We build unmanned field machines to order for single customers, mostly growers, plant breeders and surveyors. They need a wheel-legged carrier robot: a body on four legs with driven wheels, which takes different work modules over rough ground and standing crops.

1. Build 40 a year, all with the same legs.
2. Carry 500 kg on top. Customers' modules have eight M10 screws, in two rows 360 mm apart at 400 mm pitch.
3. Weigh no more than 600 kg empty.
4. Change its own track between 900 and 1,450 mm while loaded.
5. Leave 700 mm free under the body, between the wheels, at normal height.
6. Raise and lower each wheel over at least 200 mm under load, and hold that height without power.
7. When loaded, drive at 8 km/h and climb a 20% slope on soft ground. Turn on the spot and drive sideways.
8. Work for 4 hours at a mean draw of 1.8 kW from a 77 V battery.
9. Work in rain and mud from -30 to 50 °C, with electrics and gears sealed to IP65.
10. At its narrowest, stand on a trailer bed 3.4 m long and 1.5 m wide. When loaded, be lashed against 0.8 g and hoisted by a four-leg sling.
11. Stop from either end and by radio without any software, to PL d. A dead robot must be towable.
12. Let a leg be taken off in the field with hand tools.

This is a premium product. Reliability comes before price, but tooling must pay for itself at this volume.

We have turning, milling, welding, sheet metal, routing and 3D printing in house. Regular suppliers do casting, forging, moulding, extrusion, gear cutting, spinning, forming of plastics, heat treatment, coating and electronics.

**Design reasoning**

**What one corner has to bear**

The limits give 600 kg plus 500 kg. I size for 1,200 kg, because this kind of machine gains weight. On four wheels each carries 300 kg. On rough ground two diagonal wheels can carry everything, so the real case is 600 kg, or 5.9 kN, on one leg.

A 20% slope takes 2.3 kN, and soft ground at a tenth of the weight takes another 1.15 kN. With 600 mm tyres that is 3.46 kN / 4 × 0.3 m = 260 N m at each wheel. The tyre is an industrial traction type rated at 650 kg, so the diagonal case uses 92% of it on the level.

**Track: a swinging arm, not a sliding beam**

The wheel has to move 275 mm sideways. A telescopic beam that keeps 275 mm of overlap would, when drawn in, end 155 mm past the middle of a 790 mm body. Opposite beams would have to pass each other where the battery wants to lie, and their slides would work in mud.

I use a level arm on an upright hip. At 450 mm long it covers the required track between 9° and 51° from the long axis. A 350 mm arm would need 12° to 84°, and the wheelbase would change by 610 mm instead of 318 mm.

At full reach, peak traction of 650 N m / 0.3 m = 2.17 kN turns the hip with 975 N m. A 750 W servo of 2.4 N m drives a 30:1 gearbox and a 50:1 worm: 3,600 N m before losses, about half of that after them. I rate the axis at 1,000 N m. The worm's 4.6° lead angle and the servo's brake hold the stance.

With its wheel let down by 110 mm, the crossed-roller bearing sees 5.9 × 0.45 + 2.17 × 1.08 = 5.0 kN m, against 8 kN m static.

**Height: after the steering, not before it**

A hinged arm could lift the wheel, but 200 mm of travel tilts a 450 mm arm, and the steering axis with it, by 13° each way. A parallelogram keeps the axis upright, but its drive must then hold 5.9 × 0.45 = 2.65 kN m through more joints.

An upright slide below the steering takes the load along a ball screw, and its rails take the 5.9 × 0.2 = 1.2 kN m from the wheel's offset. A 600 W servo of 1.9 N m, a 2:1 belt and a 5 mm lead give 1.9 × 2 × 2π / 0.005 × 0.85 = 4.1 kN steadily, and 12 kN at the servo's peak. Its 3.2 N m brake holds 8 kN without help from friction.

Two size 25 rails carry four blocks, 96 mm apart in height. Travel is 140 mm up and 110 mm down, with 8 and 12 mm beyond for the buffers.

**Steering a loaded tyre on the spot**

The tyre's middle lies 10 mm from the steering axis, so peak traction adds only 22 N m. Scrubbing a 180 mm tyre takes about 0.8 × 2.94 kN × 64 mm = 150 N m, or 300 N m in the diagonal case.

A second 750 W servo drives through 40:1 and a 21:84 gear pair. It is rated at 260 N m, with 650 N m at peak. The range is 120° each way. At every stance at least one sense of turning brings the wheel square to the body.

**The drive inside the rim**

A direct hub motor is simplest. The 124 mm motor I choose gives 9.6 N m from an 81 mm bore and a 45 mm stack. Torque grows with diameter squared times length, so a 240 mm bore would need about 140 mm of stack for 260 N m. That leaves no room for bearings and brake.

Two planetary stages of 6:1 give 36:1 instead: 310 N m after losses at 88 rpm, or 10 km/h. Both stages share one 90-tooth ring. The first stage has a sixth of the torque, so its planets are narrower.

**A frame that meets twist**

Two diagonal wheels twist the body. An open ladder resists twist only by bending its tubes, so I weld a closed box: S355 main tubes, steel floor, bulkheads, and eight diagonals in the side girders. A 4 mm aluminium deck closes it with 64 M8 screws at 50 mm pitch. Payload threads sit in the upper tubes, not in the deck.

**Making 160 legs a year**

That number speaks for patterns, not dies.
- Arm, yoke, carrier, swing housing and gear case are sand cast in A356 and heat-treated to T6. They get draft, 3 mm of machining stock and few holdings.
- Covers are vacuum-formed ABS, trimmed on a router. Small ducts and caps are printed.
- Sheet parts are laser cut, and bent where needed.
- Steering gears are hobbed from steel at 30 HRC. Suns and planets are case-hardened.
- Worm sets, slewing bearings, rails, screws, servos and gearboxes are bought, because their accuracy is a trade of its own.

**Leads across moving joints**

Two harnesses arch over each hip. One goes on down the steering bore as a coil, which winds in and out. At the slide, four 7 mm leads lie side by side in a rolling loop of 53 mm radius, 7.5 times their diameter. A guide and a saddle hold its ends.

**Stopping and towing**

Stop buttons at both ends and the radio stop open both channels of a safety relay. It drops the drives' torque inputs, so the spring brakes close, and then the contactors. Each wheel brake has two captive release screws behind plugs.

**Building and servicing**

The frame is welded and coated first. Swing drives hang on two dowels while their bolts go in. Each wheel drive is built on the bench, joined to its slide and carrier, and bolted under the arm. Battery and trays go in from above before the deck.

In service, both harnesses of a leg unplug at the bulkhead. With the arm's cover and lid off, ten M8 screws release the leg.

**Against the brief**

1. Same legs: met. Only the stop pins, the gearbox's end and the lay of the cables change with the corner. 40 a year: the shop's hours have yet to be added up.
2. 500 kg on the given screws: met for slewing bearings, lift and, on the level, tyres, if the load's centre stays near the deck's middle: in the diagonal case a tyre has only 50 kg to spare. Missed for the lower tyre in that case on a 20% slope: with the centre of gravity as low as 0.8 m, it bears 588 + 235 × 0.8 / 2.27 = 671 kg, so a tyre with a higher rating is needed. Missed for shocks in the arm's neck: I estimate 140 MPa there with diagonal load and peak traction, and sand-cast A356-T6 may yield at 165, which leaves only 18%. What the neck bears when a loaded wheel drops off a step has to be worked out, as has its fatigue, for this casting endures only about 60 MPa, and its walls thickened to suit. The rest of the structure is still to be tested. The antennas stand along the middle of the deck and across its rear end, so a module must leave room for them, for their view of the sky and for the sling. The buyer has yet to say if the modules can; if not, the antennas must move off the deck's middle.
3. 600 kg: missed. The pieces add up to about 691 kg by estimate, without the thicker neck and stronger tyres under 2. No cheap change sheds 91 kg, so the question for the buyer is: are 700 kg acceptable? With the load, that is the 1,200 kg I size for. Only 9 kg are left for the neck, the tyres and the estimate's error, so the weight must be added up again before I ask; above 700 kg, the sums for tyres and eyes must be redone too.
4. Track: met, 754 to 1,654 mm. Dragging a loaded tyre sideways takes 0.8 × 2.94 × 0.45 = 1.06 kN m, of the hip's 2 at peak.
5. Clearance: met, 804 mm under the lashing eyes and 766 mm under the yokes, which reach 46 mm inside the tyres.
6. Wheel height: met, 250 mm, held by the brake.
7. Speed and slope: met by calculation, 10 km/h and 310 N m against 260. Turning and crabbing: met, with 61° and 90° of the 120° at normal stance, and 150 N m of 260.
8. Four hours: met at the stated draw, 7.2 kWh from 10 kWh. In deep cold, to be tested.
9. Sealing: to be tested for gear cases, board hood, sensor boards and bought units. The sensor boards in the arms hang in a drained space, where varnish alone would miss IP65. So they are cast in soft polyurethane resin on the upturned lid, inside a ring that comes off again. The resin takes 2 of the 3 mm between board and magnet, and leaves 1 mm free. Body and covers only shed rain. Temperature: to be tested.
10. Trailer: met, 3,010 by 1,297 mm. Lashing, along the bed: 9.4 kN on two straps, 45° down and 20° inward past the tyres, pulls 7.1 kN on an eye rated 7.36. Sideways two such straps hold only 0.3 g, so four more such eyes take straps that cross under the belly to the far side of the bed, two each way: at 45° down or flatter, 9.4 / (2 × cos 45°) = 6.7 kN each at most. These eyes sit 185 mm from the middle, in steel blocks welded between floor, bulkhead and hard point, and from there the edge of a 1.5 m bed lies 41° down. Hoisting: 693 kg on an eye rated 750, with two legs bearing at 30° from upright. All three figures hold only within those angles, and with straps tightened to 3.3 kN at most.
11. Stopping: the chain is built for PL d, to be validated. Towing: met if the wheels stopped parallel; if not, to be tested. The steering brakes have no hand release, so a lead that comes with the robot opens them from a 24 V battery, through each leg's steering plug. The plug must be drawn from the bulkhead for that, so nothing can hold them open in service. Scrubbing takes 150 N m, or 500 N at the tyre's edge, so each wheel must be jacked up before it is turned straight by hand. If the idle servo drags by 0.2 N m, that still takes 0.2 × 40 × 4 = 32 N m, or 107 N at the tyre's edge; the true force is to be tested. Covers and plugs must come off first.
12. Leg removal: to be tested. Hand tools do for the screws, but the arm's lid must clear its motor beneath the deck's edge, so the deck may have to come off first. If the lid can't be tilted out, it must be split.

Cost: not costed. Quotes must show that the patterns pay for themselves.

Other trade-offs: the leg has no spring, so the tyre takes the shocks. Rails and screw have no bellows and rely on seals, covers and a shutter; if a trial in mud wears them, bellows must be added.

**To do next**

The model that follows doesn't have the thicker neck and stronger tyres under 2 yet.
1. Work out the shock load and fatigue, then size and draw the neck: it holds up the release.
2. Choose a tyre that bears the slope, add up the weight with it and the neck, then get the buyer's answer under 3 before ordering patterns.

design.py (build123d, millimetres) builds the pieces and their assembly, and ends with product, the parts list, where each made piece names the folder of its shop programs. Its other words: bodies: what moves as one, the first standing still; joins: how the copies of a body hold; joints: a tree, each at 0 in the pose drawn; stops: copies that meet at the end of a range; couples: gears, screws, belts and cables; followers: pushed along until they touch; rolls: how it runs on the floor; cables: drawn only; order: each copy with the way it comes from, and how far; show: about six seconds of the product at work; along: threaded on before the wire is fixed; carries: the load of its use; yearly: how many are made in a year; spec: the ratings, loads, sizes and flows of such a product; drives: what moves each axis; tools: tool points with their payload; tolerances: datums, sizes and fits that matter, by piece. Part 1 of 6:

FILE: design.py
"""Wheel-legged modular field robot: a carrier body on four like legs, each with swing, steering, lift and wheel drive."""

import math
from collections import defaultdict, namedtuple
from contextlib import contextmanager
from functools import cache

from build123d import *


# ---------------------------------------------------------------- axes
HIP_X, HIP_Y, HIP_Z = 755, 387, 872  # swing axis, and the underside of its housing
ARM_LENGTH, STANCE = 450, 33  # swing axis to steering axis; the arm's angle from the long axis
ARM_Z, YOKE_Z = 892, 770  # undersides of arm and yoke
TYRE_D, TYRE_WIDTH, TYRE_Z = 600, 180, -10  # the tyre's middle lies 10 inboard of the steering axis, which leaves 20 to the carrier
AXLE_DROP = YOKE_Z - TYRE_D / 2
PAYLOAD = 500  # kg
SWING_RANGE, STEER_RANGE, LIFT_UP, LIFT_DOWN = 90, 120, 140, 110

# ---------------------------------------------------------------- body
BELLY_Z, DECK_Z, SILL_Z, EAVES_Z = 860, 1170, 900, 1132
BAY_X, NOSE_X, SIDE_Y = 600, 866, 393  # inner face of a bulkhead; outer faces of end plate and side rail
FLOOR_T, FLOOR_Y, FLOOR_BEND, FLOOR_LEG = 1.5, 348, (45, 4), 52  # a bend is its angle and inner radius
DECK_T, DECK_X, DECK_Y = 4, 830, 334
DECK_SIDE, DECK_END, DECK_RADIUS = (30, 68, 790), (45, 44, 292), 6  # bevels: angle, leg, half length of the lower edge
PANEL_T, DOOR_PITCH, DOOR_GAP, END_PANEL_Y = 1.5, 406, 5, 268
MAIN_TUBE, LOWER_TUBE, SIDE_TUBE = (40, 40, 2), (40, 60, 2), (25, 25, 1.5)  # width, height and wall
MAIN_Y, UPPER_TUBE_X, UPRIGHT_X = 180, 790, 300
DIAGONAL_TUBE, DIAGONAL_SLOPE = (30, 20, 2), 39  # two run down from each upright, and take the shear of the frame's twist
PAYLOAD_XS = (-600, -200, 200, 600)  # flush M10 threads in each upper tube
BULKHEAD_T, HARD_POINT_T, TRAY_T = 3, 8, 3
FLOOR_Z, UNDER_DECK_Z = BELLY_Z + FLOOR_T, DECK_Z - DECK_T
HARD_POINT_Y = MAIN_Y + MAIN_TUBE[0] / 2
RAIL_Y, RAIL_ZS = SIDE_Y - SIDE_TUBE[0] / 2, (917, 1113)
TRAY_X, TRAY_ZS, TRAY_MID = 594, (960, 1160), 1040
BAR_SECTION, BAR_X, BAR_LENGTH, SPINE_XS = (30, 15), 812, 540, (-60, 795)  # the antennas' cross bar and centre bar
ROD_YS, STUB_YS, MUSHROOM_XS, MAST_X = (-120, -40, 40, 120), (-240, -175, 225), (-25, 505), 190
EYE_THREAD, EYE_REACH, EYE_COLLAR, EYE_RING, EYE_H, EYE_LOAD = 12, 18, (30, 14), (30, 50), 56, 750  # swivel eye bolt: collar across and high, ring inside and outside, kg in any direction
EYE_BAR, DOUBLER_SLOPE = 30, 45  # the square bar that takes an eye's thread, in the belly and under the deck
HOIST_X, HOIST_TOP, HOIST_H, HOIST_HOLE = 660, UNDER_DECK_Z - 3, 30, 40  # a lifting socket on each hard point, and the hole in the deck over it
VENT_AT, EYE_AT, DECK_GROMMET_AT = (-734, -230), (BAY_X - EYE_BAR / 2, 332), (70, 305)
STOP_AT, SOCKET_AT, SWITCH_AT, CAMERA_AT = (66, 1038), (-135, 1015), (148, 1005), (-60, 1050)  # across and up an end panel
LAMP_Y, LAMP_Z, REFLECTOR_X = 160, 882, 145
BATTERY, CHOPPER, CHOPPER_AT = (1120, 300, 230), (300, 110, 55), (-70, -270)

# ---------------------------------------------------------------- bought drives and bearings
SLEW_BORE, SLEW_D, SLEW_H, SLEW_INNER_PCD, SLEW_OUTER_PCD, SLEW_SCREWS = 130, 205, 25.4, 145, 190, 12
SERVO_750 = dict(flange=80, pilot=70, pcd=90, screw=6, shaft=19, reach=35, length=160)  # IEC 80 servo flange
SERVO_600 = dict(flange=60, pilot=50, pcd=70, screw=5, shaft=14, reach=35, length=175)  # IEC 60 servo flange
GEARBOX_FLANGE, GEARBOX_PILOT, GEARBOX_PCD, GEARBOX_LENGTH, GEARBOX_SHAFT, GEARBOX_REACH, PILOT_H = 90, 80, 100, 118, 22, 40, 4
KEY_WIDTH, KEY_TOP, KEYWAY_TOP = 6, 13.5, 13.8  # DIN 6885 on a 22 shaft
SWING_GEARBOX, STEER_GEARBOX = 30, 40
CLAMP_D, CLAMP_ZS, CLAMP_SLIT, CLAMP_PLAY = 46, (84, 104), 1.5, 0.02  # a gearbox's slit input hub, F7 on the servo's shaft
CLAMP_SCREW_AT, CLAMP_TURN, ACCESS_PLUG, ACCESS_PLUG_AT = (6, 14, 94), -45, (12, 6), 28  # the seat of the hub's screw; the plug in its access hole, and how far over that seat
BOARD_D, BOARD_T, BOARD_PITCH, MAGNET, SENSOR_GAP = 46, 1.6, 36, (6, 6), 3  # angle sensor; the gap is from board to magnet
BOARD_WASHER = 0.5  # nylon, between a sensor board and the metal under it
SENSOR_H = BOARD_WASHER + BOARD_T
CONTROL_BOARD, CONTROL_HOLES = (110, 80), (100, 70)
FIT, PRESS, STOCK = 0.06, 0.04, 3  # play of a pilot and interference on the diameter; machining stock of castings
EDGE_BREAK, CAST_BREAK = 0.3, 0.5  # chamfer on the cut edges that a hand meets, in sheet and on castings
POCKET_CORNER = 12  # radius in the pockets and notches that lighten a piece
RING_FIT, BOND = 0.16, 0.03  # play of a slewing ring in its seat, and of a seat that takes retaining compound
O_GROOVES = {2: (2.7, 1.5), 1.5: (2.1, 1.1)}  # by cord: width and depth of the step round a pilot, for a quarter of squeeze
LEAD_SEALS = {4: (16, 5), 5: (16, 5), 7: (16, 5), 14: (24, 20)}  # by cable: the hole and the length of its slit rubber bush; a plug passes the hole
STOP_PIN, PAD_DOWEL, PIN_GRIP = (16, 40), (10, 24), 0.02  # across and long; their holes in aluminium are reamed so much under, to P7
PLUG_THREAD, PLUG_COLLAR, PLUG_REACH = 14, (19, 3), 12  # DIN 908 M14x1.5

# ---------------------------------------------------------------- swing drive: heights from HIP_Z
BASE_D, BASE_T, BASE_PILOT, BASE_PCD = 270, 12, 224, 248
DRUM_D, DRUM_H, DRUM_FLANGE = 236, 92, (266, 14)
WORM_MODULE, WORM_TEETH, WORM_D, WORM_THREAD = 4, 50, 50, 76  # DIN 3976, centre distance 125
WORM_LEAD, WORM_WHEEL_D = math.pi * WORM_MODULE, WORM_TEETH * WORM_MODULE
WORM_Y, WORM_Z, WORM_BLOCK, WORM_BEARING = -(WORM_D + WORM_WHEEL_D) / 2, 46, 95, (35, 62, 18)
WORM_WHEEL_WIDTH, WORM_CAP_T, SLEW_SEAT_Z, LEDGE_Z, LEDGE_SEAT_Z = 34, 8, 82, 67, 73
SWING_STOP_R, SWING_LUG, SWING_LUG_H = 120, [(77, -76.4), (106, -76.4), (117, -52), (95, -52)], 106  # a pin in the arm meets a lug 2 degrees past each end of the range
PAD_Y, PAD_H, PAD_T = HARD_POINT_Y + HARD_POINT_T - HIP_Y, 168, 21  # the face that is bolted to the frame
PAD_BOLTS = [(x, z) for x in (-64, -22, 22, 64) for z in (14, 150)]
PAD_DOWELS = [(x, 120) for x in (-72, 72)]  # the drive hangs on them while its bolts go in

# ---------------------------------------------------------------- arm: heights from ARM_Z
ROOT_R, HEAD_R, ARM_H, ARM_WALL, LID_T = 110, 100, 139, 7, 5
ROOT_Z = HIP_Z + SLEW_SEAT_Z + SLEW_H - ARM_Z
ROOT_SEAT_Z, ARM_FLOOR_Z, ARM_FLOOR_T, ARM_STEP_X, HEAD_STEP = 107, 18, 7, 136, (30, 93)
ARM_TOP_T, WELL_D, ARM_WINDOW, ARM_WEB = 10, 168, ((146, 42), (285, 68)), (360, 52, 72, 48)  # window: place and half width at each end of its taper; web: place, sill, half width and corner of its opening
ARM_NECK = (70, 155, 195, 91, 56)  # where the side walls are thick round the step: from, to, the end of the run-out, their inner face, and how far it splays in toward the root
HAUNCH_Z, GUSSET_RS, GUSSET_SLOPE = ROOT_Z + 6, (122, 200), 32  # the side walls deepen toward the step on a cone about the swing axis, which passes over the lugs and the worm cap
POCKET_X, POCKET_RAMP_Z = -24, 126  # the front wall of the pocket behind the root's well, and the top of the ramp at its foot
ROOT_FLOOR_Z, STEP_RELIEF, TROUGH_FILLET = ROOT_Z + 15, 16, 3  # the core follows the haunch and the trough's corners, so that no heavy place is left there
STEER_MODULE, STEER_TEETH, PINION_TEETH, PINION_WIDTH = 3, 84, 21, 24
PINION_X = ARM_LENGTH - STEER_MODULE * (STEER_TEETH + PINION_TEETH) / 2
HEAD_Z, GEAR_H, GEAR_BORE = -3, 34, 170  # the seat of the steering bearing
GEAR_FLANGE = GEAR_H - SLEW_H
STEER_STOP_R, STEER_LUG = 52, (22, 47.1, 112)  # a pin in the arm meets the yoke's lug 4 degrees past each end of the range; the lug's width, half angle and top
GLAND_X, GLAND_Y, GLAND_THREAD = 162, 26, 25
CASE_BORE, CASE_LOBE, CASE_WALL, CASE_ZS = 264, 78, 5, (2, -29.5, -33.5, -38)  # the case round the steering gears: its top, the floor under the pinion, its seal's shoulder and its foot
COVER_T, COVER_R = 3, 8  # wall and edge radius of the formed covers
ARM_COVER_Z, ARM_COVER_ROOT, ARM_COVER_HALF, ARM_COVER_NOSE = 860, -300, 146, 158  # along the arm from the steering axis
ARM_COVER_H = ARM_Z + ARM_H + LID_T + COVER_T - ARM_COVER_Z
ARM_COVER_RELIEF = (70, 48)  # the corner cut from under the root end: length, height
CAP_ENDS, CAP_WIDTH, CAP_H, CAP_WALL = (-270, -106), 140, 162, 2.2
MOTOR_WINDOW, COLLAR_H, COLLAR_WALL, COLLAR_LAP = (-236, -112, 92), 15, 2, 1.5  # from, to, width; the collar that stands in it
LID_CORD, LID_GROOVE, LID_LAP, NOSE_SLOPE = 2.5, (3, 2), 6, 35  # the lid's seal, squeezed by a fifth in its groove; the lid's lap on the nose cap
HEAD_BORE, FUNNEL_D, FUNNEL_WALL, FUNNEL_THROAT = 72, 162, 2.3, 16  # the harness's way to the yoke; the throat is a radius
DOME_D, DOME_H = 76, 30

# ---------------------------------------------------------------- yoke: heights from YOKE_Z
YOKE_R, YOKE_HALF, YOKE_INNER, YOKE_OUTER, YOKE_H, YOKE_WALL = 146, 237, 98, 235, 80, 7
YOKE_BEVEL, YOKE_CORNER, YOKE_CEILING = (168, 25), 24, 67  # the bevel: where it leaves the top, and its slope
GEAR_Z = ARM_Z + HEAD_Z - YOKE_Z - GEAR_H
TRACK_D, TRACK_Z, GEAR_SCREW_Z = 282, 81, 70  # the face on which the gear case's seal runs; the seats of the bearing's screws
YOKE_BOLTS, YOKE_DOWELS, YOKE_SEAT_Z = [(-200, 198), (200, 198), (-95, 121), (95, 121)], [(-168, 200), (168, 200)], 46
HARNESS_AT = (0, -24)

# ---------------------------------------------------------------- carrier and lift: x ahead, y down from YOKE_Z, z out from the steering axis
BACK_Z, BACK_T, CARRIER_HALF, CARRIER_KNEE, CARRIER_HEEL, CARRIER_TOE = 100, 6, 238, 255, (200, 425), (158, 516)
SHELF_T, SHELF_Z, FLANK_Z, FLANK_T, FLANK_SLOPES, SLOT_HALF = 20, 220, 214, 8, (14, 32), 84
GUIDE_RIB, CARRIER_BEAM, CROSS_RIB_YS = (140, 149), (158, 167), (244, 372)
GUIDE_X, GUIDE_TOP, GUIDE_LENGTH, GUIDE_Z, GUIDE_PITCH = 112, 52, 460, 112, 60  # HGR25 rail
BLOCK_LENGTH, BLOCK_H, BLOCK_HOLES, BLOCK_PORT = 94, 36, 35, 35  # HGL25 block over its double seals and scrapers; its top grease port, from its middle
OVERRUN = (8, 12)  # free travel beyond the top and the bottom of the lift, for the buffers' squeeze
HEADROOM = LIFT_UP + OVERRUN[0] + 2  # from all that rides with the slide up to the carrier's cast faces
BLOCK_YS = (GUIDE_TOP + OVERRUN[0] + LIFT_UP + BLOCK_LENGTH / 2, GUIDE_TOP + GUIDE_LENGTH - OVERRUN[1] - LIFT_DOWN - BLOCK_LENGTH / 2)
SHUTTER_Z, SHUTTER_T, SHUTTER_HALF, SHUTTER_TOP = 111.5, 1.5, 94, SHELF_T + 2 + HEADROOM  # it rides with the slide, and a leaf behind it shuts the slot's top
LEAF_T, LEAF_HALF, LEAF_LIP, LEAF_BED_Z, LEAF_SCREW_YS, LEAF_TRAVEL = 0.8, 90, 4.4, 105.5, (132, 164), 72
LEAF_SHOULDER, LEAF_PLAY = (5.5, 1.2), 0.2  # DIN 923 M4
WHEEL_LEAD_D, WHEEL_LEAD_ZS, LEAD_LANE_Y = 7, (120, 127, 134, 141), 27  # the wheel's signal lead and its three phases lie side by side as a band, between shutter and slide plate
LOOP_XS, LOOP_Y, SADDLE_R, SADDLE_Y = (-72, 34), 255, 20, 198  # the loop's fixed and moving strand, and the middle of its bend
SLIDE_Z, SLIDE_T, SLIDE_HALF, SLIDE_TOP, SLIDE_KNEE = GUIDE_Z + BLOCK_H, 15, 138, 178, 376
SCREW_Z, SCREW_D, SCREW_LEAD, JOURNAL_D, BUFFER = 187, 20, 5, 15, (27, 25)
THRUST_D, THRUST_H, THRUST_PCD, THRUST_SEAT = 60, 25, 46, 10  # ZKLF1560
NUT_D, NUT_LENGTH, NUT_FLANGE, NUT_PCD = 36, 51, 10, 47  # DIN 69051 form B
NUT_Y = THRUST_SEAT + BUFFER[1] + LIFT_UP
BRACKET = (82, 49, 46)
LIFT_MOTOR_AT, LIFT_WINDOW, MOTOR_PLATE_T = (187, 145), 66, 5
BELT_PITCH, BELT_WIDTH, PULLEY_TEETH, PULLEY_Z, PULLEY_H = 5, 15, (20, 40), 22, 20  # HTD 5M
COVER_RIM, COVER_LIP, COVER_HALF, COVER_FRONTS, COVER_STEP = 104, -16, (252, 246), (258, 239), 138
COVER_NOTCH, COVER_KNEE, COVER_TIP, COVER_TIP_Z = (160, 248), 258, 420, 165
LOWER_RIM, LOWER_TOP, LOWER_STEP, LOWER_BOTTOM, LOWER_HALF, LOWER_FRONTS = 150, 142, 335, 563, 151, (226, 206)
LOWER_TONGUE = (SHUTTER_TOP, SHELF_Z + 2)  # its end and underside; it keeps the notch shut to a finger with the wheel let down
COVER_POSTS = ([(-146, 10), (146, 10)], [(-190, 228), (190, 228)])
LOWER_POSTS = ([(-66, 275), (66, 275)], [(-70, 392), (70, 392)])

# ---------------------------------------------------------------- wheel drive: z out from the steering axis
HUB_MODULE, SUN_TEETH, PLANET_TEETH, RING_TEETH, NARROW_WIDTH, PLANET_WIDTH = 1.25, 18, 36, 90, 16, 22  # the first stage has a sixth of the load, and narrow planets
PLANET_R, STAGE_RATIO = HUB_MODULE * (SUN_TEETH + PLANET_TEETH) / 2, 1 + RING_TEETH / SUN_TEETH
PIN_D, PIN_FOOT, PIN_TIP, PIN_HEAD, NEEDLE_D, NEEDLE_WIDTHS, SPIDER_T = 16, 15, 12, (28, 1.8), 22, (12, 16), 10  # HK1612 and HK1616
CHEEK, PILLAR_RING, PLANET_ROOM, PILLAR_SPIGOT_R, CHEEK_SCREW_AT = (27, 98, 5), (38, 93), 50, 30, (40.5, 12)  # the second stage's cage; a screw's radius, and its angle from its pillar's middle
THRUST_WASHER, THRUST_DISC, DISC_SEAT, END_PLAY = (16, 29, 1), (12, 26, 1), 0.7, 0.2  # AS1629 at each end of a planet, AS1226 at the end of each sun
SPINDLE_ZS, SPINDLE_D, HUB_BEARING, HUB_BEARING_Z = (24, 120), 160, (150, 190, 46), 27
STAGE_1_Z = SPINDLE_ZS[0] - 1 - NARROW_WIDTH
SPIDER_Z = STAGE_1_Z - THRUST_WASHER[2] - SPIDER_T
STAGE_2_Z = SPIDER_Z - 1 - CHEEK[2] - THRUST_WASHER[2] - PLANET_WIDTH
STATOR_D, STATOR_BORE, ROTOR_D, ROTOR_BORE, STACK_Z, STACK = 124, 81, 79.6, 40, 53, 45
ROTOR_BEARING, ROTOR_BEARING_ZS, BRAKE, BRAKE_Z, BRAKE_PCD = (30, 47, 9), (41, 111), (92, 22), 124, 80
ROTOR_SEAL, ROTOR_SEAL_Z, FRONT_WALL, BEARING_BOSS = (28, 40, 7), 33.5, 42, 64  # the sun, 25 over its tips, passes bearing and seal without touching them
SHIELD_TOP, SENSOR_FLOOR, SPINDLE_PCD, RING_PCD, RING_D = 151, 159, 143, 134, 160
LEAD_TURN, LEAD_Z, LEAD_R, LEAD_XS, HUB_BUSH, HUB_BUSH_R = 30, 138, 54, (-21, -7, 7, 21), (12, 10), 74  # the signal lead and the three phases enter the end shield on a slant, beside the loop
HUB_D, HUB_PCD, HUB_SPLIT, HUB_END, HUB_FACE, HUB_NOSE, SEAL = 224, 208, 21, 89, -51, (44, -86), (160, 185, 12)
HUB_SHIM, NIP = 0.5, 0.04  # a shim at each ring of the wheel bearing is peeled until the screws nip the ring
WHEEL_PCD, RIM_D, RIM_FLANGE_D, RIM_HALF, RIM_T, RIM_RADIUS, RIM_PCD = 114.3, 304, 338, 76, 5, 5, 268  # 12 x 6 rim, 5 x 114.3
RIM_SCREW_COUNT = 15  # close to the bead seats, they hold the halves together against the tyre's pressure
WHEEL_COVER_D, LUGS, LUG_H = 288, 22, 16
BEAD_D = RIM_D - 6.5  # the tyre's bead before it is stretched onto the rim

# ---------------------------------------------------------------- features
UP, DOWN, AHEAD, ASTERN, LEFT, RIGHT = (0, 0, 1), (0, 0, -1), (1, 0, 0), (-1, 0, 0), (0, 1, 0), (0, -1, 0)
PITCH = {3: 0.5, 4: 0.7, 5: 0.8, 6: 1, 8: 1.25, 10: 1.5, 12: 1.75, 14: 1.5, 15: 1, 17: 1, 22: 1.5, 25: 1.5}
TAP_DRILL = {3: 2.5, 4: 3.3, 5: 4.2, 6: 5, 8: 6.8, 10: 8.5, 12: 10.2, 14: 12.5, 25: 23.5}
CLEAR = {3: 3.4, 4: 4.5, 5: 5.5, 6: 6.6, 8: 9, 10: 11, 12: 13.5}
TAPPING_PILOT = 3.3  # for a 4.2 screw in plastics
LOW = (Align.CENTER, Align.CENTER, Align.MIN)
Holes = namedtuple("Holes", "kind d spots way depth through seat sink", defaults=(True, None, 0))


def sin(degrees):
    return math.sin(math.radians(degrees))


def cos(degrees):
    return math.cos(math.radians(degrees))


def tan(degrees):
    return math.tan(math.radians(degrees))


def circle(pcd, count, z=0, start=0, about=(0, 0)):
    return [(about[0] + pcd / 2 * cos(start + 360 * k / count), about[1] + pcd / 2 * sin(start + 360 * k / count), z) for k in range(count)]


def pairs_between(screws, z=0):
    """Two evenly spaced places in each gap of a circle of screws."""
    return [tuple(Vector(p).rotate(Axis.Z, turn)) for p in level(screws, z) for turn in both(360 / len(screws) / 3)]


def grid(xs, ys, z=0):
    return [(x, y, z) for x in xs for y in ys]


def both(value):
    return (-value, value)


def level(spots, z):
    return [(p[0], p[1], z) for p in spots]


def drilled(d, spots, way, depth, through=True, seat=None, sink=0):
    """seat: a counterbore's diameter and depth; sink: a countersink's diameter."""
    return Holes("drill", d, spots, way, depth, through, seat, sink)


def tapped(d, spots, way, depth, through=True):
    return Holes("tap", d, spots, way, depth, through)


def reamed(d, spots, way, depth, through=True):
    return Holes("ream", d, spots, way, depth, through, None, d + 1)


def recess(d, spots, way, depth, through=False, lead=0):
    """A milled round with a flat floor. A seat has a lead-in chamfer."""
    return Holes("seat" if lead else "recess", d, spots, way, depth, through, None, lead and d + 2 * lead)


def sealed_seat(d, cord, at, way, depth):
    """The seat of a pilot, behind the step in which its O-ring lies."""
    width, deep = O_GROOVES[cord]
    return [recess(d + 2 * width, [at], way, deep), recess(d, [tuple(p + w * deep for p, w in zip(at, way))], way, depth - deep, lead=0.5)]


def core_depth(holes):
    """How far the drill's full diameter goes in a blind hole."""
    return holes.depth + (math.ceil(3 * PITCH[holes.d]) if holes.kind == "tap" else 0)


def core_d(holes):
    return {"tap": TAP_DRILL.get(holes.d), "ream": round(holes.d - (0.5 if holes.d > 13 else 0.2), 1)}.get(holes.kind, holes.d)


def chamfered(points):
    """A closed outline in which a point's third number is the chamfer at that corner."""
    out = []
    for before, point, after in zip([points[-1], *points], points, [*points[1:], points[0]]):
        if len(point) == 2:
            out.append(point)
            continue
        for other in (before, after):
            share = point[2] / math.dist(point[:2], other[:2])
            out.append((point[0] + (other[0] - point[0]) * share, point[1] + (other[1] - point[1]) * share))
    return out


def outline(points, plane=Plane.XY):
    """A sketch through corners; a corner's third number is its radius."""
    with BuildSketch(plane) as sketch:
        with BuildLine():
            Polyline(*(p[:2] for p in points), close=True)
        make_face()
        for x, y, radius in (p for p in points if len(p) == 3):
            fillet(sketch.vertices().sort_by_distance((x, y, 0))[0], radius)
    return sketch.sketch


def mirrored(points):
    """The whole of an outline of which the +x half is given."""
    return [*points, *((-p[0], *p[1:]) for p in reversed(points))]


def turned(profile):
    """A solid of revolution about z, from (diameter, z) corners with their chamfers."""
    with BuildPart() as part:
        revolve(outline(chamfered([(p[0] / 2, *p[1:]) for p in profile]), Plane.XZ), Axis.Z)
    return part.part


def sleeve(bore, d, z0, z1, edge=0):
    corner = (edge,) if edge else ()
    inner = corner if bore else ()
    return [(bore, z0, *inner), (d, z0, *corner), (d, z1, *corner), (bore, z1, *inner)]


def hole_tool(h):
    """The room of one hole, with its mouth at z = 0."""
    mouth = [(h.seat[0], 0), (h.seat[0], -h.seat[1]), (h.d, -h.seat[1])] if h.seat else [(h.sink, 0), (h.d, (h.d - h.sink) / 2)] if h.sink else [(h.d, 0)]
    if h.through or h.kind in ("recess", "seat"):
        return turned([(0, 0), *mouth, (h.d, -h.depth), (0, -h.depth)])
    core = [(core_d(h), -h.depth), (core_d(h), -core_depth(h))] if h.kind == "tap" else []
    return turned([(0, 0), *mouth, (h.d, -h.depth), *core, (0, -core_depth(h) - core_d(h) / 2 / tan(59))])


def holed(part, table):
    """The part with every hole of the table."""
    if not table:
        return part
    tools = [Plane(p, z_dir=-Vector(h.way)).location * tool for h in table for tool in [hole_tool(h)] for p in h.spots]
    with BuildPart() as out:
        add(part, clean=False)
        add(tools, mode=Mode.SUBTRACT)
    return out.part


def block(xs, ys, zs):
    return Solid.make_box(xs[1] - xs[0], ys[1] - ys[0], zs[1] - zs[0], Plane((xs[0], ys[0], zs[0])))


def facet(point, lean, turn=0):
    """A plane through a point. Its normal is turned from +x about z, and leans up from level."""
    return Plane(point, z_dir=(cos(lean) * cos(turn), cos(lean) * sin(turn), sin(lean)))


def faceted(facets, base, inset=0, radius=COVER_R):
    """A body that stands on z = base, cut by facets and their mirror images in x, with rounded edges."""
    with BuildPart() as part:
        add(block(both(700), both(700), (base, 700)))
        for f in facets:
            for side in (1, -1) if abs(f.z_dir.X) > 1e-6 else (1,):
                split(bisect_by=Plane((side * f.origin.X, f.origin.Y, f.origin.Z), z_dir=(side * f.z_dir.X, f.z_dir.Y, f.z_dir.Z)).offset(-inset), keep=Keep.BOTTOM)
        if radius:
            fillet([e for e in part.edges() if e.center().Z > base + 0.01], radius - inset)
    return part.part


def flange(half, tip_half, leg, angle, radius, t, broken=False):
    """A bend that starts at x = 0 from a sheet under z = 0 and folds up, with its leg; broken: the free edges are chamfered."""
    with BuildPart() as part:
        start = Plane((radius * sin(angle), 0, radius * (1 - cos(angle))), x_dir=(cos(angle), 0, sin(angle)), z_dir=(-sin(angle), 0, cos(angle)))
        extrude(outline([(0, -half), (leg, -tip_half), (leg, tip_half), (0, half)], start), -t, dir=start.z_dir)
        if broken:
            root = part.faces().sort_by(Axis(start.origin, start.x_dir))[0]
            chamfer([edge for edge in part.edges() - root.edges() if edge.length > 2 * t], EDGE_BREAK)
        with BuildSketch(Plane.YZ) as section:
            Rectangle(2 * half, t, align=(Align.CENTER, Align.MAX))
            if broken:
                chamfer(section.vertices(), EDGE_BREAK)
        revolve(axis=Axis((0, 0, radius), RIGHT), revolution_arc=angle)
    return part.part


def edges_broken(sheet, t):
    """A flat or bent sheet with both edges of its outline chamfered."""
    normals = defaultdict(list)
    for face in sheet.faces():
        for edge in face.outer_wire().edges():
            normals[edge].append(face.normal_at(edge @ 0.5))
    with BuildPart() as part:
        add(sheet.solid().chamfer(EDGE_BREAK, None, [edge for edge, (a, *b) in normals.items() if b and abs(a.dot(b[0])) < 0.1 and abs(edge.length - t) > 0.01]))
    return part.part


def tooth_flank(module, teeth, backlash, tip=1.0, root=1.25, helix=0, steps=2):
    """Radius and half angle of a 20 degree involute tooth, from its root to its tip."""
    pitch_r = module * teeth / 2 / cos(helix)
    pressure = math.atan(tan(20) / cos(helix))
    base_r, root_r, tip_r = pitch_r * math.cos(pressure), pitch_r - root * module, pitch_r + tip * module
    involute = lambda a: math.tan(a) - a
    half = lambda r: math.degrees(math.pi / teeth / 2 - backlash / pitch_r / 2 + involute(pressure) - involute(math.acos(min(base_r / r, 1))))
    start = max(base_r, root_r)
    radii = [root_r] * (base_r > root_r) + [start + (tip_r - start) * k / steps for k in range(steps + 1)]
    return [(r, half(r)) for r in radii]


def gear_sketch(module, teeth, backlash, z=0, turn=0, **form):
    """Involute teeth, the first of them on +x."""
    flank, pitch = tooth_flank(module, teeth, backlash, **form), 360 / teeth
    spot = lambda r, angle: (r * cos(angle), r * sin(angle), z)
    edges = []
    for middle in (turn + k * pitch for k in range(teeth)):
        rise, fall = ([spot(r, middle + side * a) for r, a in flank] for side in (-1, 1))
        for side in (rise, fall):
            edges += [Edge.make_line(*side[:2])] * (len(side) > 3) + [Edge.make_three_point_arc(*side[-3:])]
        edges.append(Edge.make_three_point_arc(rise[-1], spot(flank[-1][0], middle), fall[-1]))
        edges.append(Edge.make_three_point_arc(fall[0], spot(flank[0][0], middle + pitch / 2), spot(flank[0][0], middle + pitch - flank[0][1])))
    return Face(Wire(edges))


def backlash(module):
    return 0.08 * module


def toothed(profile, module, teeth, z0, z1):
    """A turned blank with spur teeth hobbed from z0 to z1."""
    with BuildPart() as gaps:
        add(turned(sleeve(0, module * (teeth + 4), z0, z1)))
        extrude(gear_sketch(module, teeth, backlash(module), z0, tip=1.1), z1 - z0, dir=UP, mode=Mode.SUBTRACT)
    with BuildPart() as part:
        add(turned(profile))
        add(gaps.part, mode=Mode.SUBTRACT)
    return part.part


def keyway(z0, z1):
    return block((0, KEYWAY_TOP), both(KEY_WIDTH / 2), (z0, z1))


def stadium(r0, r1, length, z=0):
    """Two circles, at x = 0 and x = length, and their tangents."""
    lean = math.degrees(math.asin((r0 - r1) / length))
    a, b = (r0 * sin(lean), r0 * cos(lean)), (length + r1 * sin(lean), r1 * cos(lean))
    with BuildSketch(Plane.XY.offset(z)) as sketch:
        with BuildLine():
            ThreePointArc(a, (-r0, 0), (a[0], -a[1]))
            Line((a[0], -a[1]), (b[0], -b[1]))
            ThreePointArc((b[0], -b[1]), (length + r1, 0), b)
            Line(b, a)
        make_face()
    return sketch.sketch


def drafted(sketch, height, draft, radius=0):
    """A sketch drawn up (or down) with draft, its far edges rounded."""
    with BuildPart() as part:
        extrude(sketch, abs(height), dir=UP if height > 0 else DOWN, taper=draft)
        if radius:
            fillet(part.faces().sort_by(Axis.Z)[-1 if height > 0 else 0].edges(), radius)
    return part.part


def boss(at, d, z0, z1, draft=2, radius=0):
    with BuildSketch(Plane.XY.offset(z0)) as sketch:
        with Locations(at[:2]):
            Circle(d / 2)
    return drafted(sketch.sketch, z1 - z0, draft, radius)


def pad(xs, ys, z, corner):
    return outline([(xs[0], ys[0], corner), (xs[1], ys[0], corner), (xs[1], ys[1], corner), (xs[0], ys[1], corner)], Plane.XY.offset(z))


# ================================================================ covers
# Arm cover: x across, y along the arm from the steering axis, z up from its lower edge.
CAP_SCREWS = grid(both(58), (CAP_ENDS[0] + 22, CAP_ENDS[1] - 22))
DOME_SCREWS, DOME_LEAD = grid(both(29), [0]), (0, -27, 0)
ARM_COVER_SCREWS = grid(both(79), (-280, -60))
LEAD_HOLE = LEAD_SEALS[4][0]
GLAND_NOTCH = (GLAND_Y + 21, GLAND_X - ARM_LENGTH + 20)
ARM_COVER_HOLES = [drilled(CLEAR[5], level(ARM_COVER_SCREWS, ARM_COVER_H), DOWN, COVER_T), drilled(CLEAR[4], level(CAP_SCREWS + DOME_SCREWS, ARM_COVER_H), DOWN, COVER_T),
                   drilled(LEAD_HOLE, level([DOME_LEAD], ARM_COVER_H), DOWN, COVER_T)]


def arm_cover_form(inset, base):
    return faceted([facet((0, 0, ARM_COVER_H), 90), facet((ARM_COVER_HALF, 0, 0), 8), facet((0, 40, ARM_COVER_H), 53, 90),
                    facet((0, ARM_COVER_NOSE, 0), 3, 90),
                    facet((96, ARM_COVER_NOSE, 0), 5, 30), facet((0, ARM_COVER_ROOT - 25, ARM_COVER_H), 15, -90)], base, inset)


def motor_window(z, grow=COLLAR_LAP + 1.5):
    """The lid's window, grown all round; the cover's clears the collar."""
    start, end, width = MOTOR_WINDOW
    return pad(both(width / 2 + grow), (start - grow, end + grow), z, 7 + grow)


def gland_notch(z):
    return pad(both(GLAND_NOTCH[0]), (ARM_COVER_ROOT - 14, GLAND_NOTCH[1]), z, 7)


def make_arm_cover():
    with BuildPart() as part:
        add(arm_cover_form(0, 0))
        add(arm_cover_form(COVER_T, -5), mode=Mode.SUBTRACT)
        split(bisect_by=Plane((0, ARM_COVER_ROOT, 0), z_dir=LEFT))
        split(bisect_by=Plane((0, ARM_COVER_ROOT + ARM_COVER_RELIEF[0], 0), z_dir=(0, ARM_COVER_RELIEF[1], ARM_COVER_RELIEF[0])))
        for opening in (motor_window, gland_notch):
            extrude(opening(ARM_COVER_H), 2 * COVER_T, dir=DOWN, mode=Mode.SUBTRACT)
    return holed(part.part, ARM_COVER_HOLES)


def motor_cap_form(inset, base):
    half, (back, front) = CAP_WIDTH / 2, CAP_ENDS
    return faceted([facet((0, 0, CAP_H), 90), facet((half, 0, 0), 0), facet((0, front, 0), 0, 90), facet((0, back, 0), 0, -90),
                    facet((half - 14, front, 0), 0, 45), facet((half - 14, back, 0), 0, -45), facet((0, back + 38, CAP_H), 42, -90),
                    facet((0, front - 7, CAP_H), 42, 90), facet((half - 10, 0, CAP_H), 42)], base, inset, 0)


def make_motor_cap():
    """Its rim is bedded in sealant on the arm cover."""
    with BuildPart() as bosses:
        for x, y, _ in CAP_SCREWS:
            side = math.copysign(1, x)
            wall = side * (CAP_WIDTH / 2 - 1)
            extrude(outline([(x - 6 * side, 0), (wall, 0), (wall, 44), (x - 6 * side, 20)], Plane.XZ.offset(-y)), 6, both=True)
    with BuildPart() as part:
        add(motor_cap_form(0, 0))
        add(motor_cap_form(CAP_WALL, -5), mode=Mode.SUBTRACT)
        add(bosses.part)
    return holed(part.part, [recess(TAPPING_PILOT, CAP_SCREWS, UP, 16)])


# Carrier cover and lower cover: x ahead, y down from the yoke, z outward.
CARRIER_COVER_HOLES = [drilled(CLEAR[6], level(spots, z), DOWN, COVER_T) for spots, z in zip(COVER_POSTS, COVER_FRONTS)]
LOWER_COVER_HOLES = [drilled(CLEAR[6], level(spots, z), DOWN, COVER_T) for spots, z in zip(LOWER_POSTS, LOWER_FRONTS)]


def carrier_cover_form(inset, base):
    (upper_half, lower_half), (upper, lower) = COVER_HALF, COVER_FRONTS
    with BuildPart() as part:
        add(faceted([facet((0, 0, upper), 90), facet((upper_half, 0, COVER_RIM), 3), facet((207, 0, upper), 45), facet((0, -2, upper), 45, -90),
                     facet((0, COVER_LIP - 28, upper - 40), 12, -90), facet((0, COVER_STEP, upper), 10, 90)], base, inset))
        add(faceted([facet((0, 0, lower), 90), facet((lower_half, 0, COVER_RIM), 3), facet((lower_half, COVER_KNEE, COVER_RIM), 3, 11.5),
                     facet((0, COVER_KNEE, lower), 79, 90), facet((0, COVER_STEP - 40, lower), 3, -90), facet((0, COVER_TIP + 22, lower - 35), 12, 90)], base, inset, COVER_R + 4))
    return part.part


def cover_notch(z):
    return pad(both(COVER_NOTCH[0]), (COVER_NOTCH[1], COVER_TIP + 14), z, 7)


def make_carrier_cover():
    with BuildPart() as part:
        add(carrier_cover_form(0, COVER_RIM))
        add(carrier_cover_form(COVER_T, COVER_RIM - 5), mode=Mode.SUBTRACT)
        split(bisect_by=Plane((0, COVER_LIP, 0), z_dir=LEFT))
        split(bisect_by=Plane((0, COVER_TIP, 0), z_dir=RIGHT))
        split(bisect_by=Plane((0, COVER_KNEE, COVER_RIM), z_dir=(0, COVER_RIM - COVER_TIP_Z, COVER_TIP - COVER_KNEE)))
        extrude(cover_notch(COVER_RIM), COVER_FRONTS[0], dir=UP, mode=Mode.SUBTRACT)
    return holed(part.part, CARRIER_COVER_HOLES)


def lower_cover_form(inset, base):
    upper, lower = LOWER_FRONTS
    with BuildPart() as part:
        add(faceted([facet((0, 0, upper), 90), facet((LOWER_HALF + 3, 0, LOWER_RIM), 3), facet((128, 0, upper), 45), facet((0, LOWER_TOP - 22, upper), 12, -90),
                     facet((0, LOWER_STEP, upper), 35, 90)], base, inset))
        add(faceted([facet((0, 0, lower), 90), facet((LOWER_HALF - 1, 0, LOWER_RIM), 3), facet((104, 0, lower), 52), facet((0, LOWER_STEP - 40, lower), 3, -90),
                     facet((LOWER_HALF - 1, 430, LOWER_RIM), 3, 14), facet((0, LOWER_BOTTOM, LOWER_RIM), 5, 90), facet((0, LOWER_BOTTOM - 30, lower), 45, 90)], base, inset))
    return part.part


def make_lower_cover():
    with BuildPart() as part:
        add(lower_cover_form(0, LOWER_RIM))
        add(lower_cover_form(COVER_T, LOWER_RIM - 5), mode=Mode.SUBTRACT)
        split(bisect_by=Plane((0, LOWER_TOP, 0), z_dir=LEFT))
        add(block(both(2 * LOWER_HALF), (0, LOWER_TONGUE[0]), (0, LOWER_TONGUE[1])), mode=Mode.SUBTRACT)
    return holed(part.part, LOWER_COVER_HOLES)


# ================================================================ swing drive
SLEW_OUTER = circle(SLEW_OUTER_PCD, SLEW_SCREWS, start=15)
SLEW_INNER = circle(SLEW_INNER_PCD, SLEW_SCREWS, start=15)
WHEEL_KEEPERS = SLEW_INNER[2::6]  # two screws keep the worm wheel on the ring while the arm is off; their heads clock the arm
ROOT_SCREWS = [p for p in SLEW_INNER if p not in WHEEL_KEEPERS]
BASE_SCREWS = circle(BASE_PCD, 6, start=-30)[:5]
GEARBOX_SCREWS = circle(GEARBOX_PCD, 4, start=45)
BOARD_SCREWS = grid(both(BOARD_PITCH / 2), [0])
BLOCK_INNER, BASE_RISE, BASE_UNDER = WORM_Y + GEARBOX_FLANGE / 2 + 3.5, 4, -6
FILLER_AT, DRAIN_AT = (0, -143, DRUM_H - 2), (0, 70, BASE_UNDER)
LEVEL_AT, LEVEL_BOSS = (24, DRUM_D / 2 + 1, WORM_Z + 6), 28  # 1.5 litres of semi-fluid gear grease run out here: they stand at the mesh line, with half of worm and wheel under
SWING_HOUSING_HOLES = [
    *sealed_seat(BASE_PILOT, 2, (0, 0, 0), UP, BASE_RISE + 1), tapped(6, BASE_SCREWS[1:4], UP, DRUM_FLANGE[1]), tapped(6, BASE_SCREWS[::4], UP, 17, False),
    recess(SLEW_D + RING_FIT, [(0, 0, DRUM_H)], DOWN, DRUM_H - SLEW_SEAT_Z, lead=0.5), recess(19, level(SLEW_OUTER, LEDGE_Z - 2), UP, LEDGE_SEAT_Z - LEDGE_Z + 2),
    drilled(CLEAR[8], level(SLEW_OUTER, SLEW_SEAT_Z), DOWN, SLEW_SEAT_Z - LEDGE_SEAT_Z),
    tapped(12, [(x, PAD_Y, z) for x, z in PAD_BOLTS if z < DRUM_H], LEFT, 25, False), tapped(12, [(x, PAD_Y, z) for x, z in PAD_BOLTS if z > DRUM_H], LEFT, PAD_T + 1),
    reamed(PAD_DOWEL[0] - PIN_GRIP, [(x, PAD_Y, z) for x, z in PAD_DOWELS], LEFT, PAD_T + 1), recess(PLUG_COLLAR[0] + 2, level([FILLER_AT], DRUM_H), DOWN, DRUM_H - FILLER_AT[2]), tapped(PLUG_THREAD, [FILLER_AT], DOWN, 25),
    recess(PLUG_COLLAR[0] + 2, [(LEVEL_AT[0], LEVEL_AT[1] + STOCK, LEVEL_AT[2])], RIGHT, STOCK, lead=1.7), tapped(PLUG_THREAD, [LEVEL_AT], RIGHT, 16),
    *(h for side, way in ((1, ASTERN), (-1, AHEAD)) for h in (
        *sealed_seat(GEARBOX_PILOT, 1.5, (side * WORM_BLOCK, WORM_Y, WORM_Z), way, PILOT_H + 0.5),
        tapped(6, [(side * WORM_BLOCK, WORM_Y + y, WORM_Z + z) for y, z, _ in GEARBOX_SCREWS], way, 14, False)))]
WORM_BORE, WORM_SEAT = recess(WORM_BEARING[1] + BOND, [(WORM_BLOCK, WORM_Y, WORM_Z)], ASTERN, 2 * WORM_BLOCK, True), 25
BLOCK_EDGES = [((PAD_Y, BLOCK_INNER - 6), 0, DOWN), ((PAD_Y + PAD_T + 6, BLOCK_INNER - 6), DRUM_H, UP)]  # broken at each end of the worm's block: from and to, height, the way they face


def swing_housing_pattern():
    """The outside as cast, with its machining stock."""
    end, back = WORM_BLOCK + STOCK + 3, PAD_Y - STOCK - 3
    with BuildPart() as ribs:
        for x in both(43):
            add(drafted(pad((x - 9, x + 9), (PAD_Y + 5, WORM_Y + 12), DRUM_H - 10, 3), PAD_H - DRUM_H + 10, 1.5))
        split(bisect_by=facet((0, PAD_Y + PAD_T, PAD_H - 10), 22, 90), keep=Keep.BOTTOM)
    with BuildPart() as part:
        add(boss((0, 0), DRUM_FLANGE[0], -STOCK, DRUM_FLANGE[1], radius=3))
        add(boss((0, 0), DRUM_D, -STOCK, DRUM_H, 1.5, 3))
        add(drafted(pad(both(end - 0.5), (back + 0.5, BLOCK_INNER + 7), -STOCK, 3), DRUM_H + STOCK, 1.2))
        add(drafted(pad(both(end), (back, PAD_Y + PAD_T + 3), -STOCK, 5), PAD_H + STOCK, 1.1))
        add(ribs.part)
        x, y, z = LEVEL_AT
        add(drafted(pad([x + u for u in both(LEVEL_BOSS / 2)], (y - 16, y + STOCK), -STOCK, 3), z + LEVEL_BOSS / 2 + STOCK, 1.2))
        for side in (-1, 1):
            add(drafted(outline([(side * x, y, 4) for x, y in SWING_LUG[::side]], Plane.XY.offset(-STOCK)), SWING_LUG_H + STOCK, 1.5))
    return part.part

def swing_housing_core(past=0):
    """The room for wheel and worm; past: how far it stands out at each mouth."""
    with BuildPart() as part:
        add(turned([(0, -STOCK - past), (220, -STOCK - past), (220, -STOCK), (217, LEDGE_Z, 2), (168, LEDGE_Z), (167, DRUM_H), (167, DRUM_H + past + 0.01), (0, DRUM_H + past + 0.01)]))
        with Locations((0, WORM_Y, WORM_Z)):
            Cylinder(WORM_BEARING[1] / 2 - STOCK, 2 * (WORM_BLOCK + 2 * STOCK + past), rotation=(0, 90, 0))
            Cylinder(WORM_BEARING[1] / 2 + 1.5, 2 * (WORM_BLOCK - WORM_SEAT), rotation=(0, 90, 0))
    return part.part


def make_swing_housing():
    with BuildPart() as part:
        add(swing_housing_pattern())
        add(swing_housing_core(1), mode=Mode.SUBTRACT)
        split(bisect_by=Plane.XY)
        split(bisect_by=Plane((0, PAD_Y, 0), z_dir=LEFT))
        for xs in ((WORM_BLOCK, BASE_D), (-BASE_D, -WORM_BLOCK)):
            add(block(xs, (-BASE_D, BLOCK_INNER), (-1, PAD_H + 1)), mode=Mode.SUBTRACT)
        for (start, end), z, _ in BLOCK_EDGES:
            with Locations(*grid(both(WORM_BLOCK), [(start + end) / 2], z)):
                Box(CAST_BREAK / sin(45), end - start, CAST_BREAK / sin(45), rotation=(0, 45, 0), mode=Mode.SUBTRACT)
    return holed(part.part, [*SWING_HOUSING_HOLES, WORM_BORE])


POST_D, POST_FOOT, MAGNET_SEAT = 12, (10, 10), 3  # posts that hold a magnet up to an angle sensor
BASE_POCKET, BASE_RIB, BASE_WEB = 212, 30, 3  # the disc only shuts the case, so it is hollow but for a rib under post and drain plug
BASE_DISC = [(POST_FOOT[0], BASE_UNDER), (BASE_POCKET, BASE_UNDER), (224, -BASE_T), (BASE_D, -BASE_T, 2), (BASE_D, 0, 1), (BASE_PILOT - FIT, 0), (BASE_PILOT - FIT, BASE_RISE, 0.5), (POST_FOOT[0], BASE_RISE)]
BASE_DISC_HOLES = [drilled(CLEAR[6], level(BASE_SCREWS, -BASE_T), UP, BASE_T, seat=(11, 6.5)), tapped(PLUG_THREAD, [DRAIN_AT], UP, BASE_RISE - BASE_UNDER)]


def base_pocket():
    with BuildSketch(Plane.XY.offset(BASE_RISE - BASE_WEB)) as sketch:
        Circle(BASE_POCKET / 2)
        SlotCenterPoint((0, BASE_POCKET / 2), (0, 0), BASE_RIB, mode=Mode.SUBTRACT)
        fillet(sketch.vertices().group_by(Axis.Y)[-1], POCKET_CORNER)
    return sketch.sketch


def make_base_disc():
    with BuildPart() as part:
        add(turned(BASE_DISC))
        extrude(base_pocket(), BASE_T, dir=DOWN, mode=Mode.SUBTRACT)
    return holed(part.part, BASE_DISC_HOLES)


# The worm and its wheel are a gear cutter's matched set. The thread is ground, and the wheel is hobbed with its like, so they touch along lines:
# by DIN 3996 the flanks bear 360 MPa at 1000 N m and 510 at the peak, where CuSn12Ni lasts at 520; the roots bear 45 and 90 MPa of shear, of 100.
WORM_SHOULDER, WORM_END = WORM_BLOCK - PILOT_H - WORM_BEARING[2], WORM_BLOCK - PILOT_H - 0.5
WORM_TIP_D, WORM_DEPTH, WORM_KEYWAY = WORM_D + 2 * WORM_MODULE, 2.25 * WORM_MODULE, 32
WORM_GAP = WORM_LEAD / 2 + backlash(WORM_MODULE) - 2.5 * WORM_MODULE * tan(20)  # the groove's width at its root
WORM_HALF = [(WORM_TIP_D, WORM_THREAD / 2, 2), (39.5, WORM_THREAD / 2), (39.5, WORM_SHOULDER), (WORM_BEARING[0] + 0.02, WORM_SHOULDER), (WORM_BEARING[0] + 0.02, WORM_END, 0.5)]
WORM = [(0, -WORM_END), *((d, -z, *edge) for d, z, *edge in reversed(WORM_HALF)), *WORM_HALF,
        (GEARBOX_SHAFT, WORM_END, 0.5), (GEARBOX_SHAFT, WORM_END - GEARBOX_REACH), (0, WORM_END - GEARBOX_REACH)]


def make_worm():
    root_r, depth = WORM_TIP_D / 2 - WORM_DEPTH, WORM_DEPTH + 0.5
    wide = WORM_GAP / 2 + depth * tan(20)
    section = outline([(root_r, -WORM_GAP / 2), (root_r + depth, -wide), (root_r + depth, wide), (root_r, WORM_GAP / 2)], Plane.XZ)
    with BuildPart() as groove:
        with BuildLine():
            Helix(WORM_LEAD, WORM_LEAD, root_r)
        sweep(section.face(), is_frenet=True)
    with BuildPart() as part:
        add(turned(WORM))
        for k in range(-4, 4):
            with Locations((0, 0, k * WORM_LEAD)):
                add(groove.part, mode=Mode.SUBTRACT)
        add(keyway(WORM_END - WORM_KEYWAY, WORM_END), mode=Mode.SUBTRACT)
    return part.part


WHEEL_HUB_Z, WHEEL_RIM_Z = SLEW_SEAT_Z - WORM_Z, WORM_WHEEL_WIDTH / 2
WORM_WHEEL_TIP, THROAT_R = WORM_WHEEL_D + 3 * WORM_MODULE, WORM_D / 2 - WORM_MODULE
WORM_WHEEL = [(174, -WHEEL_RIM_Z, 1), (WORM_WHEEL_TIP, -WHEEL_RIM_Z), (WORM_WHEEL_TIP, WHEEL_RIM_Z), (160, WHEEL_RIM_Z), (160, WHEEL_HUB_Z, 1), (SLEW_BORE - FIT, WHEEL_HUB_Z),
              (SLEW_BORE - FIT, WHEEL_HUB_Z + PILOT_H, 0.5), (124, WHEEL_HUB_Z + PILOT_H), (124, 33), (132, 29), (132, 10), (174, 10)]
WORM_WHEEL_HOLES = [tapped(8, level(SLEW_INNER, WHEEL_HUB_Z), DOWN, WHEEL_HUB_Z - 10)]


def worm_wheel_gap(z):
    """The gap on +x that the worm's thread rolls out at height z."""
    r, centres, root_r = WORM_WHEEL_D / 2, -WORM_Y, WORM_TIP_D / 2 + 0.25 * WORM_MODULE
    flanks = []
    for side in (-1, 1):
        rack = lambda u: side * (WORM_LEAD / 4 - (math.hypot(u, z) - WORM_D / 2) * tan(20)) + WORM_MODULE / 2 * math.atan2(z, u)
        deep, points = math.sqrt(root_r ** 2 - z * z), []
        for k in range(7):
            u = deep - k * 1.75 * WORM_MODULE / 4.5
            along = (u - WORM_D / 2) / (rack(u - 0.005) - rack(u + 0.005)) * 0.01
            points.append(Vector(centres - u, along, z).rotate(Axis.Z, math.degrees((rack(u) - along) / r)))
        flanks.append(points)
    return Wire([Edge.make_spline(flanks[0]), Edge.make_line(flanks[0][-1], flanks[1][-1]), Edge.make_spline(flanks[1][::-1]), Edge.make_line(flanks[1][0], flanks[0][0])])


def make_worm_wheel():
    gap = Solid.make_loft([worm_wheel_gap((WHEEL_RIM_Z + 0.5) * k / 3) for k in range(-3, 4)])
    with BuildPart() as part:
        add(turned(WORM_WHEEL))
        Torus(-WORM_Y, THROAT_R, mode=Mode.SUBTRACT)
        add([Rot(0, 0, 360 / WORM_TEETH * (k + 0.5)) * gap for k in range(WORM_TEETH)], mode=Mode.SUBTRACT, clean=False)
    return holed(part.part, WORM_WHEEL_HOLES)


WORM_SHIM = (50, WORM_BEARING[1], 0.5)  # DIN 988; its thickness is picked to set the play of the taper bearings
WORM_CAP_HOLES = [recess(WORM_SHIM[1] + 0.2, [(0, 0, -PILOT_H)], UP, WORM_SHIM[2]), recess(52, [(0, 0, WORM_SHIM[2] - PILOT_H)], UP, 1.5), drilled(CLEAR[6], GEARBOX_SCREWS, UP, WORM_CAP_T)]


def worm_cap_outline():
    return pad(both(GEARBOX_FLANGE / 2), both(GEARBOX_FLANGE / 2), 0, 8)


def make_worm_cap():
    with BuildPart() as part:
        extrude(worm_cap_outline(), WORM_CAP_T, dir=UP)
        add(turned([(0, -PILOT_H), (GEARBOX_PILOT - FIT, -PILOT_H, 0.5), (GEARBOX_PILOT - FIT, 0), (0, 0)]))
    return holed(part.part, WORM_CAP_HOLES)


# Both angle sensors hang under the arm's sealed lid, cast in resin that stands 2 over the board and isn't drawn. The swing's post stands on the base disc and leaves the gear case through a lip seal.
SWING_POST = ARM_Z + ARM_H - SENSOR_H - SENSOR_GAP - (HIP_Z + BASE_RISE) - (MAGNET[1] - MAGNET_SEAT)
STEER_POST = ARM_Z + ARM_H - SENSOR_H - SENSOR_GAP - (YOKE_Z + GEAR_Z + PILOT_H) - (MAGNET[1] - MAGNET_SEAT)


def post_profile(length):
    return [(0, -POST_FOOT[1]), (POST_FOOT[0] - FIT, -POST_FOOT[1], 0.5), (POST_FOOT[0] - FIT, 0), (POST_D, 0), (POST_D, length, 1),
            (MAGNET[0] + 0.1, length), (MAGNET[0] + 0.1, length - MAGNET_SEAT), (0, length - MAGNET_SEAT)]


def make_swing_post():
    return turned(post_profile(SWING_POST))


def make_steering_post():
    return turned(post_profile(STEER_POST))


# ================================================================ arm and steering
SLEW_PAD_D, GEARBOX_PAD_D, SCREW_PAD_D = 160, 122, 164
STEER_GEARBOX_SCREWS = circle(GEARBOX_PCD, 4, about=(PINION_X, 0))
HEAD_SCREWS = [(ARM_LENGTH + x, y, 0) for x, y, _ in SLEW_INNER]
LID_SCREWS = [(x, side * (ROOT_R - (ROOT_R - HEAD_R) * x / ARM_LENGTH - edge), 0) for x, edge in ((-10, 15), (70, 17), (280, 17), (455, 10)) for side in (-1, 1)]
CASE_SCREWS = [(x, side * y, 0) for x, y in ((254, 54), (318, 72)) for side in (-1, 1)]
SWING_STOPS = {hand: (-SWING_STOP_R * sin(SWING_RANGE / 2), -hand * SWING_STOP_R * cos(SWING_RANGE / 2), ROOT_Z + 2) for hand in (-1, 1)}  # each hand of leg has its pins in its own holes
STEER_STOPS = {hand: (ARM_LENGTH - STEER_STOP_R * sin(STANCE), -hand * STEER_STOP_R * cos(STANCE), HEAD_Z - PILOT_H) for hand in (-1, 1)}
STOP_PIN_OUT, EAR_D, WELL_FLOOR, POST_SEAL, LEAD_TUNNEL = 15, 32, (120, 94), (22, 7), (20, 112, 128)  # the swing sensor's lead leaves the well under the top: width, floor, roof
DRAIN_D, ARM_DRAINS, HEAD_DRAIN = 8, grid([225], both(75), 2), (400, HEAD_R + 1, ARM_FLOOR_Z + 3.5)  # dew leaves the gearbox's trough through the floor, and the head through both walls, behind the cover's skirt


def on_lid(spots, z=LID_T):
    """Places on the arm cover, as they lie on the lid."""
    return [(ARM_LENGTH + y, -x, z) for x, y, _ in spots]


ARM_HOLES = [
    recess(GEARBOX_PILOT, [(PINION_X, 0, 2)], UP, ARM_FLOOR_Z, True, 0.5), recess(HEAD_BORE, [(ARM_LENGTH, 0, HEAD_Z - PILOT_H)], UP, ARM_FLOOR_Z - HEAD_Z + PILOT_H, True),
    recess(18, level(ROOT_SCREWS, ROOT_SEAT_Z + STOCK), DOWN, STOCK), recess(POST_SEAL[0], [(0, 0, WELL_FLOOR[1])], DOWN, POST_SEAL[1], lead=0.5), recess(13.4, level(WHEEL_KEEPERS, ROOT_Z), UP, 9),
    tapped(6, level(STEER_GEARBOX_SCREWS, 2), UP, ARM_FLOOR_Z - 2), drilled(CLEAR[8], level(HEAD_SCREWS, HEAD_Z), UP, ARM_FLOOR_Z - HEAD_Z),
    drilled(CLEAR[8], level(ROOT_SCREWS, ROOT_Z), UP, ROOT_SEAT_Z - ROOT_Z), drilled(POST_D + 0.5, [(0, 0, ROOT_Z - PILOT_H)], UP, WELL_FLOOR[1] - POST_SEAL[1] - ROOT_Z + PILOT_H),
    tapped(5, level(LID_SCREWS, ARM_H) + on_lid(ARM_COVER_SCREWS, ARM_H), DOWN, 12, False), tapped(5, level(CASE_SCREWS, 2), UP, ARM_FLOOR_T),
    reamed(STOP_PIN[0] - PIN_GRIP, list(SWING_STOPS.values()), UP, ARM_H - ROOT_Z - 2), reamed(STOP_PIN[0] - PIN_GRIP, list(STEER_STOPS.values()), UP, ARM_FLOOR_Z - HEAD_Z + PILOT_H),
    drilled(DRAIN_D, ARM_DRAINS, UP, ARM_FLOOR_T), *(drilled(DRAIN_D, [(HEAD_DRAIN[0], side * HEAD_DRAIN[1], HEAD_DRAIN[2])], (0, -side, 0), ARM_WALL + 5) for side in (-1, 1))]


def deep_outline(inset, z):
    """The plan of the arm's deep part, from the step by the hip to the head."""
    with BuildSketch(Plane.XY.offset(z)) as sketch:
        add(stadium(ROOT_R - inset, HEAD_R - inset, ARM_LENGTH))
        Rectangle(2 * (ARM_STEP_X + inset), 4 * ROOT_R, mode=Mode.SUBTRACT)
        fillet(sketch.vertices().group_by(Axis.X)[0], 26 - inset)
    return sketch.sketch


def arm_pattern():
    top, (near, far) = ARM_H + STOCK, GUSSET_RS
    with BuildPart() as haunch:  # eases the step, with a gusset under each side wall
        extrude(outline([(ARM_STEP_X - 20, HAUNCH_Z), (ARM_STEP_X + 30, HAUNCH_Z), (ARM_STEP_X + 30, HAUNCH_Z - 50)], Plane.XZ), ROOT_R, both=True)
        revolve(outline([(near, HAUNCH_Z), (far, HAUNCH_Z), (far, HAUNCH_Z - (far - near) * tan(GUSSET_SLOPE))], Plane.XZ), Axis.Z)
        add(drafted(stadium(ROOT_R - 1, HEAD_R - 1, ARM_LENGTH, top), 40 - top, 1.1), mode=Mode.INTERSECT)
    with BuildPart() as part:
        add([drafted(stadium(ROOT_R, HEAD_R, ARM_LENGTH, top), ROOT_Z + 2 - top, 1.1, 4), haunch.part])
        add(drafted(deep_outline(0.2, top), 2 - top, 1.1, 6))
        add(boss((0, 0), SLEW_PAD_D, ROOT_Z + 3, ROOT_Z - PILOT_H - STOCK))
        add(boss((ARM_LENGTH, 0), SLEW_PAD_D, 3, HEAD_Z - PILOT_H - STOCK))
        add([boss(at, EAR_D, top, at[2], 1.1, 3) for at in SWING_STOPS.values()])
    return part.part
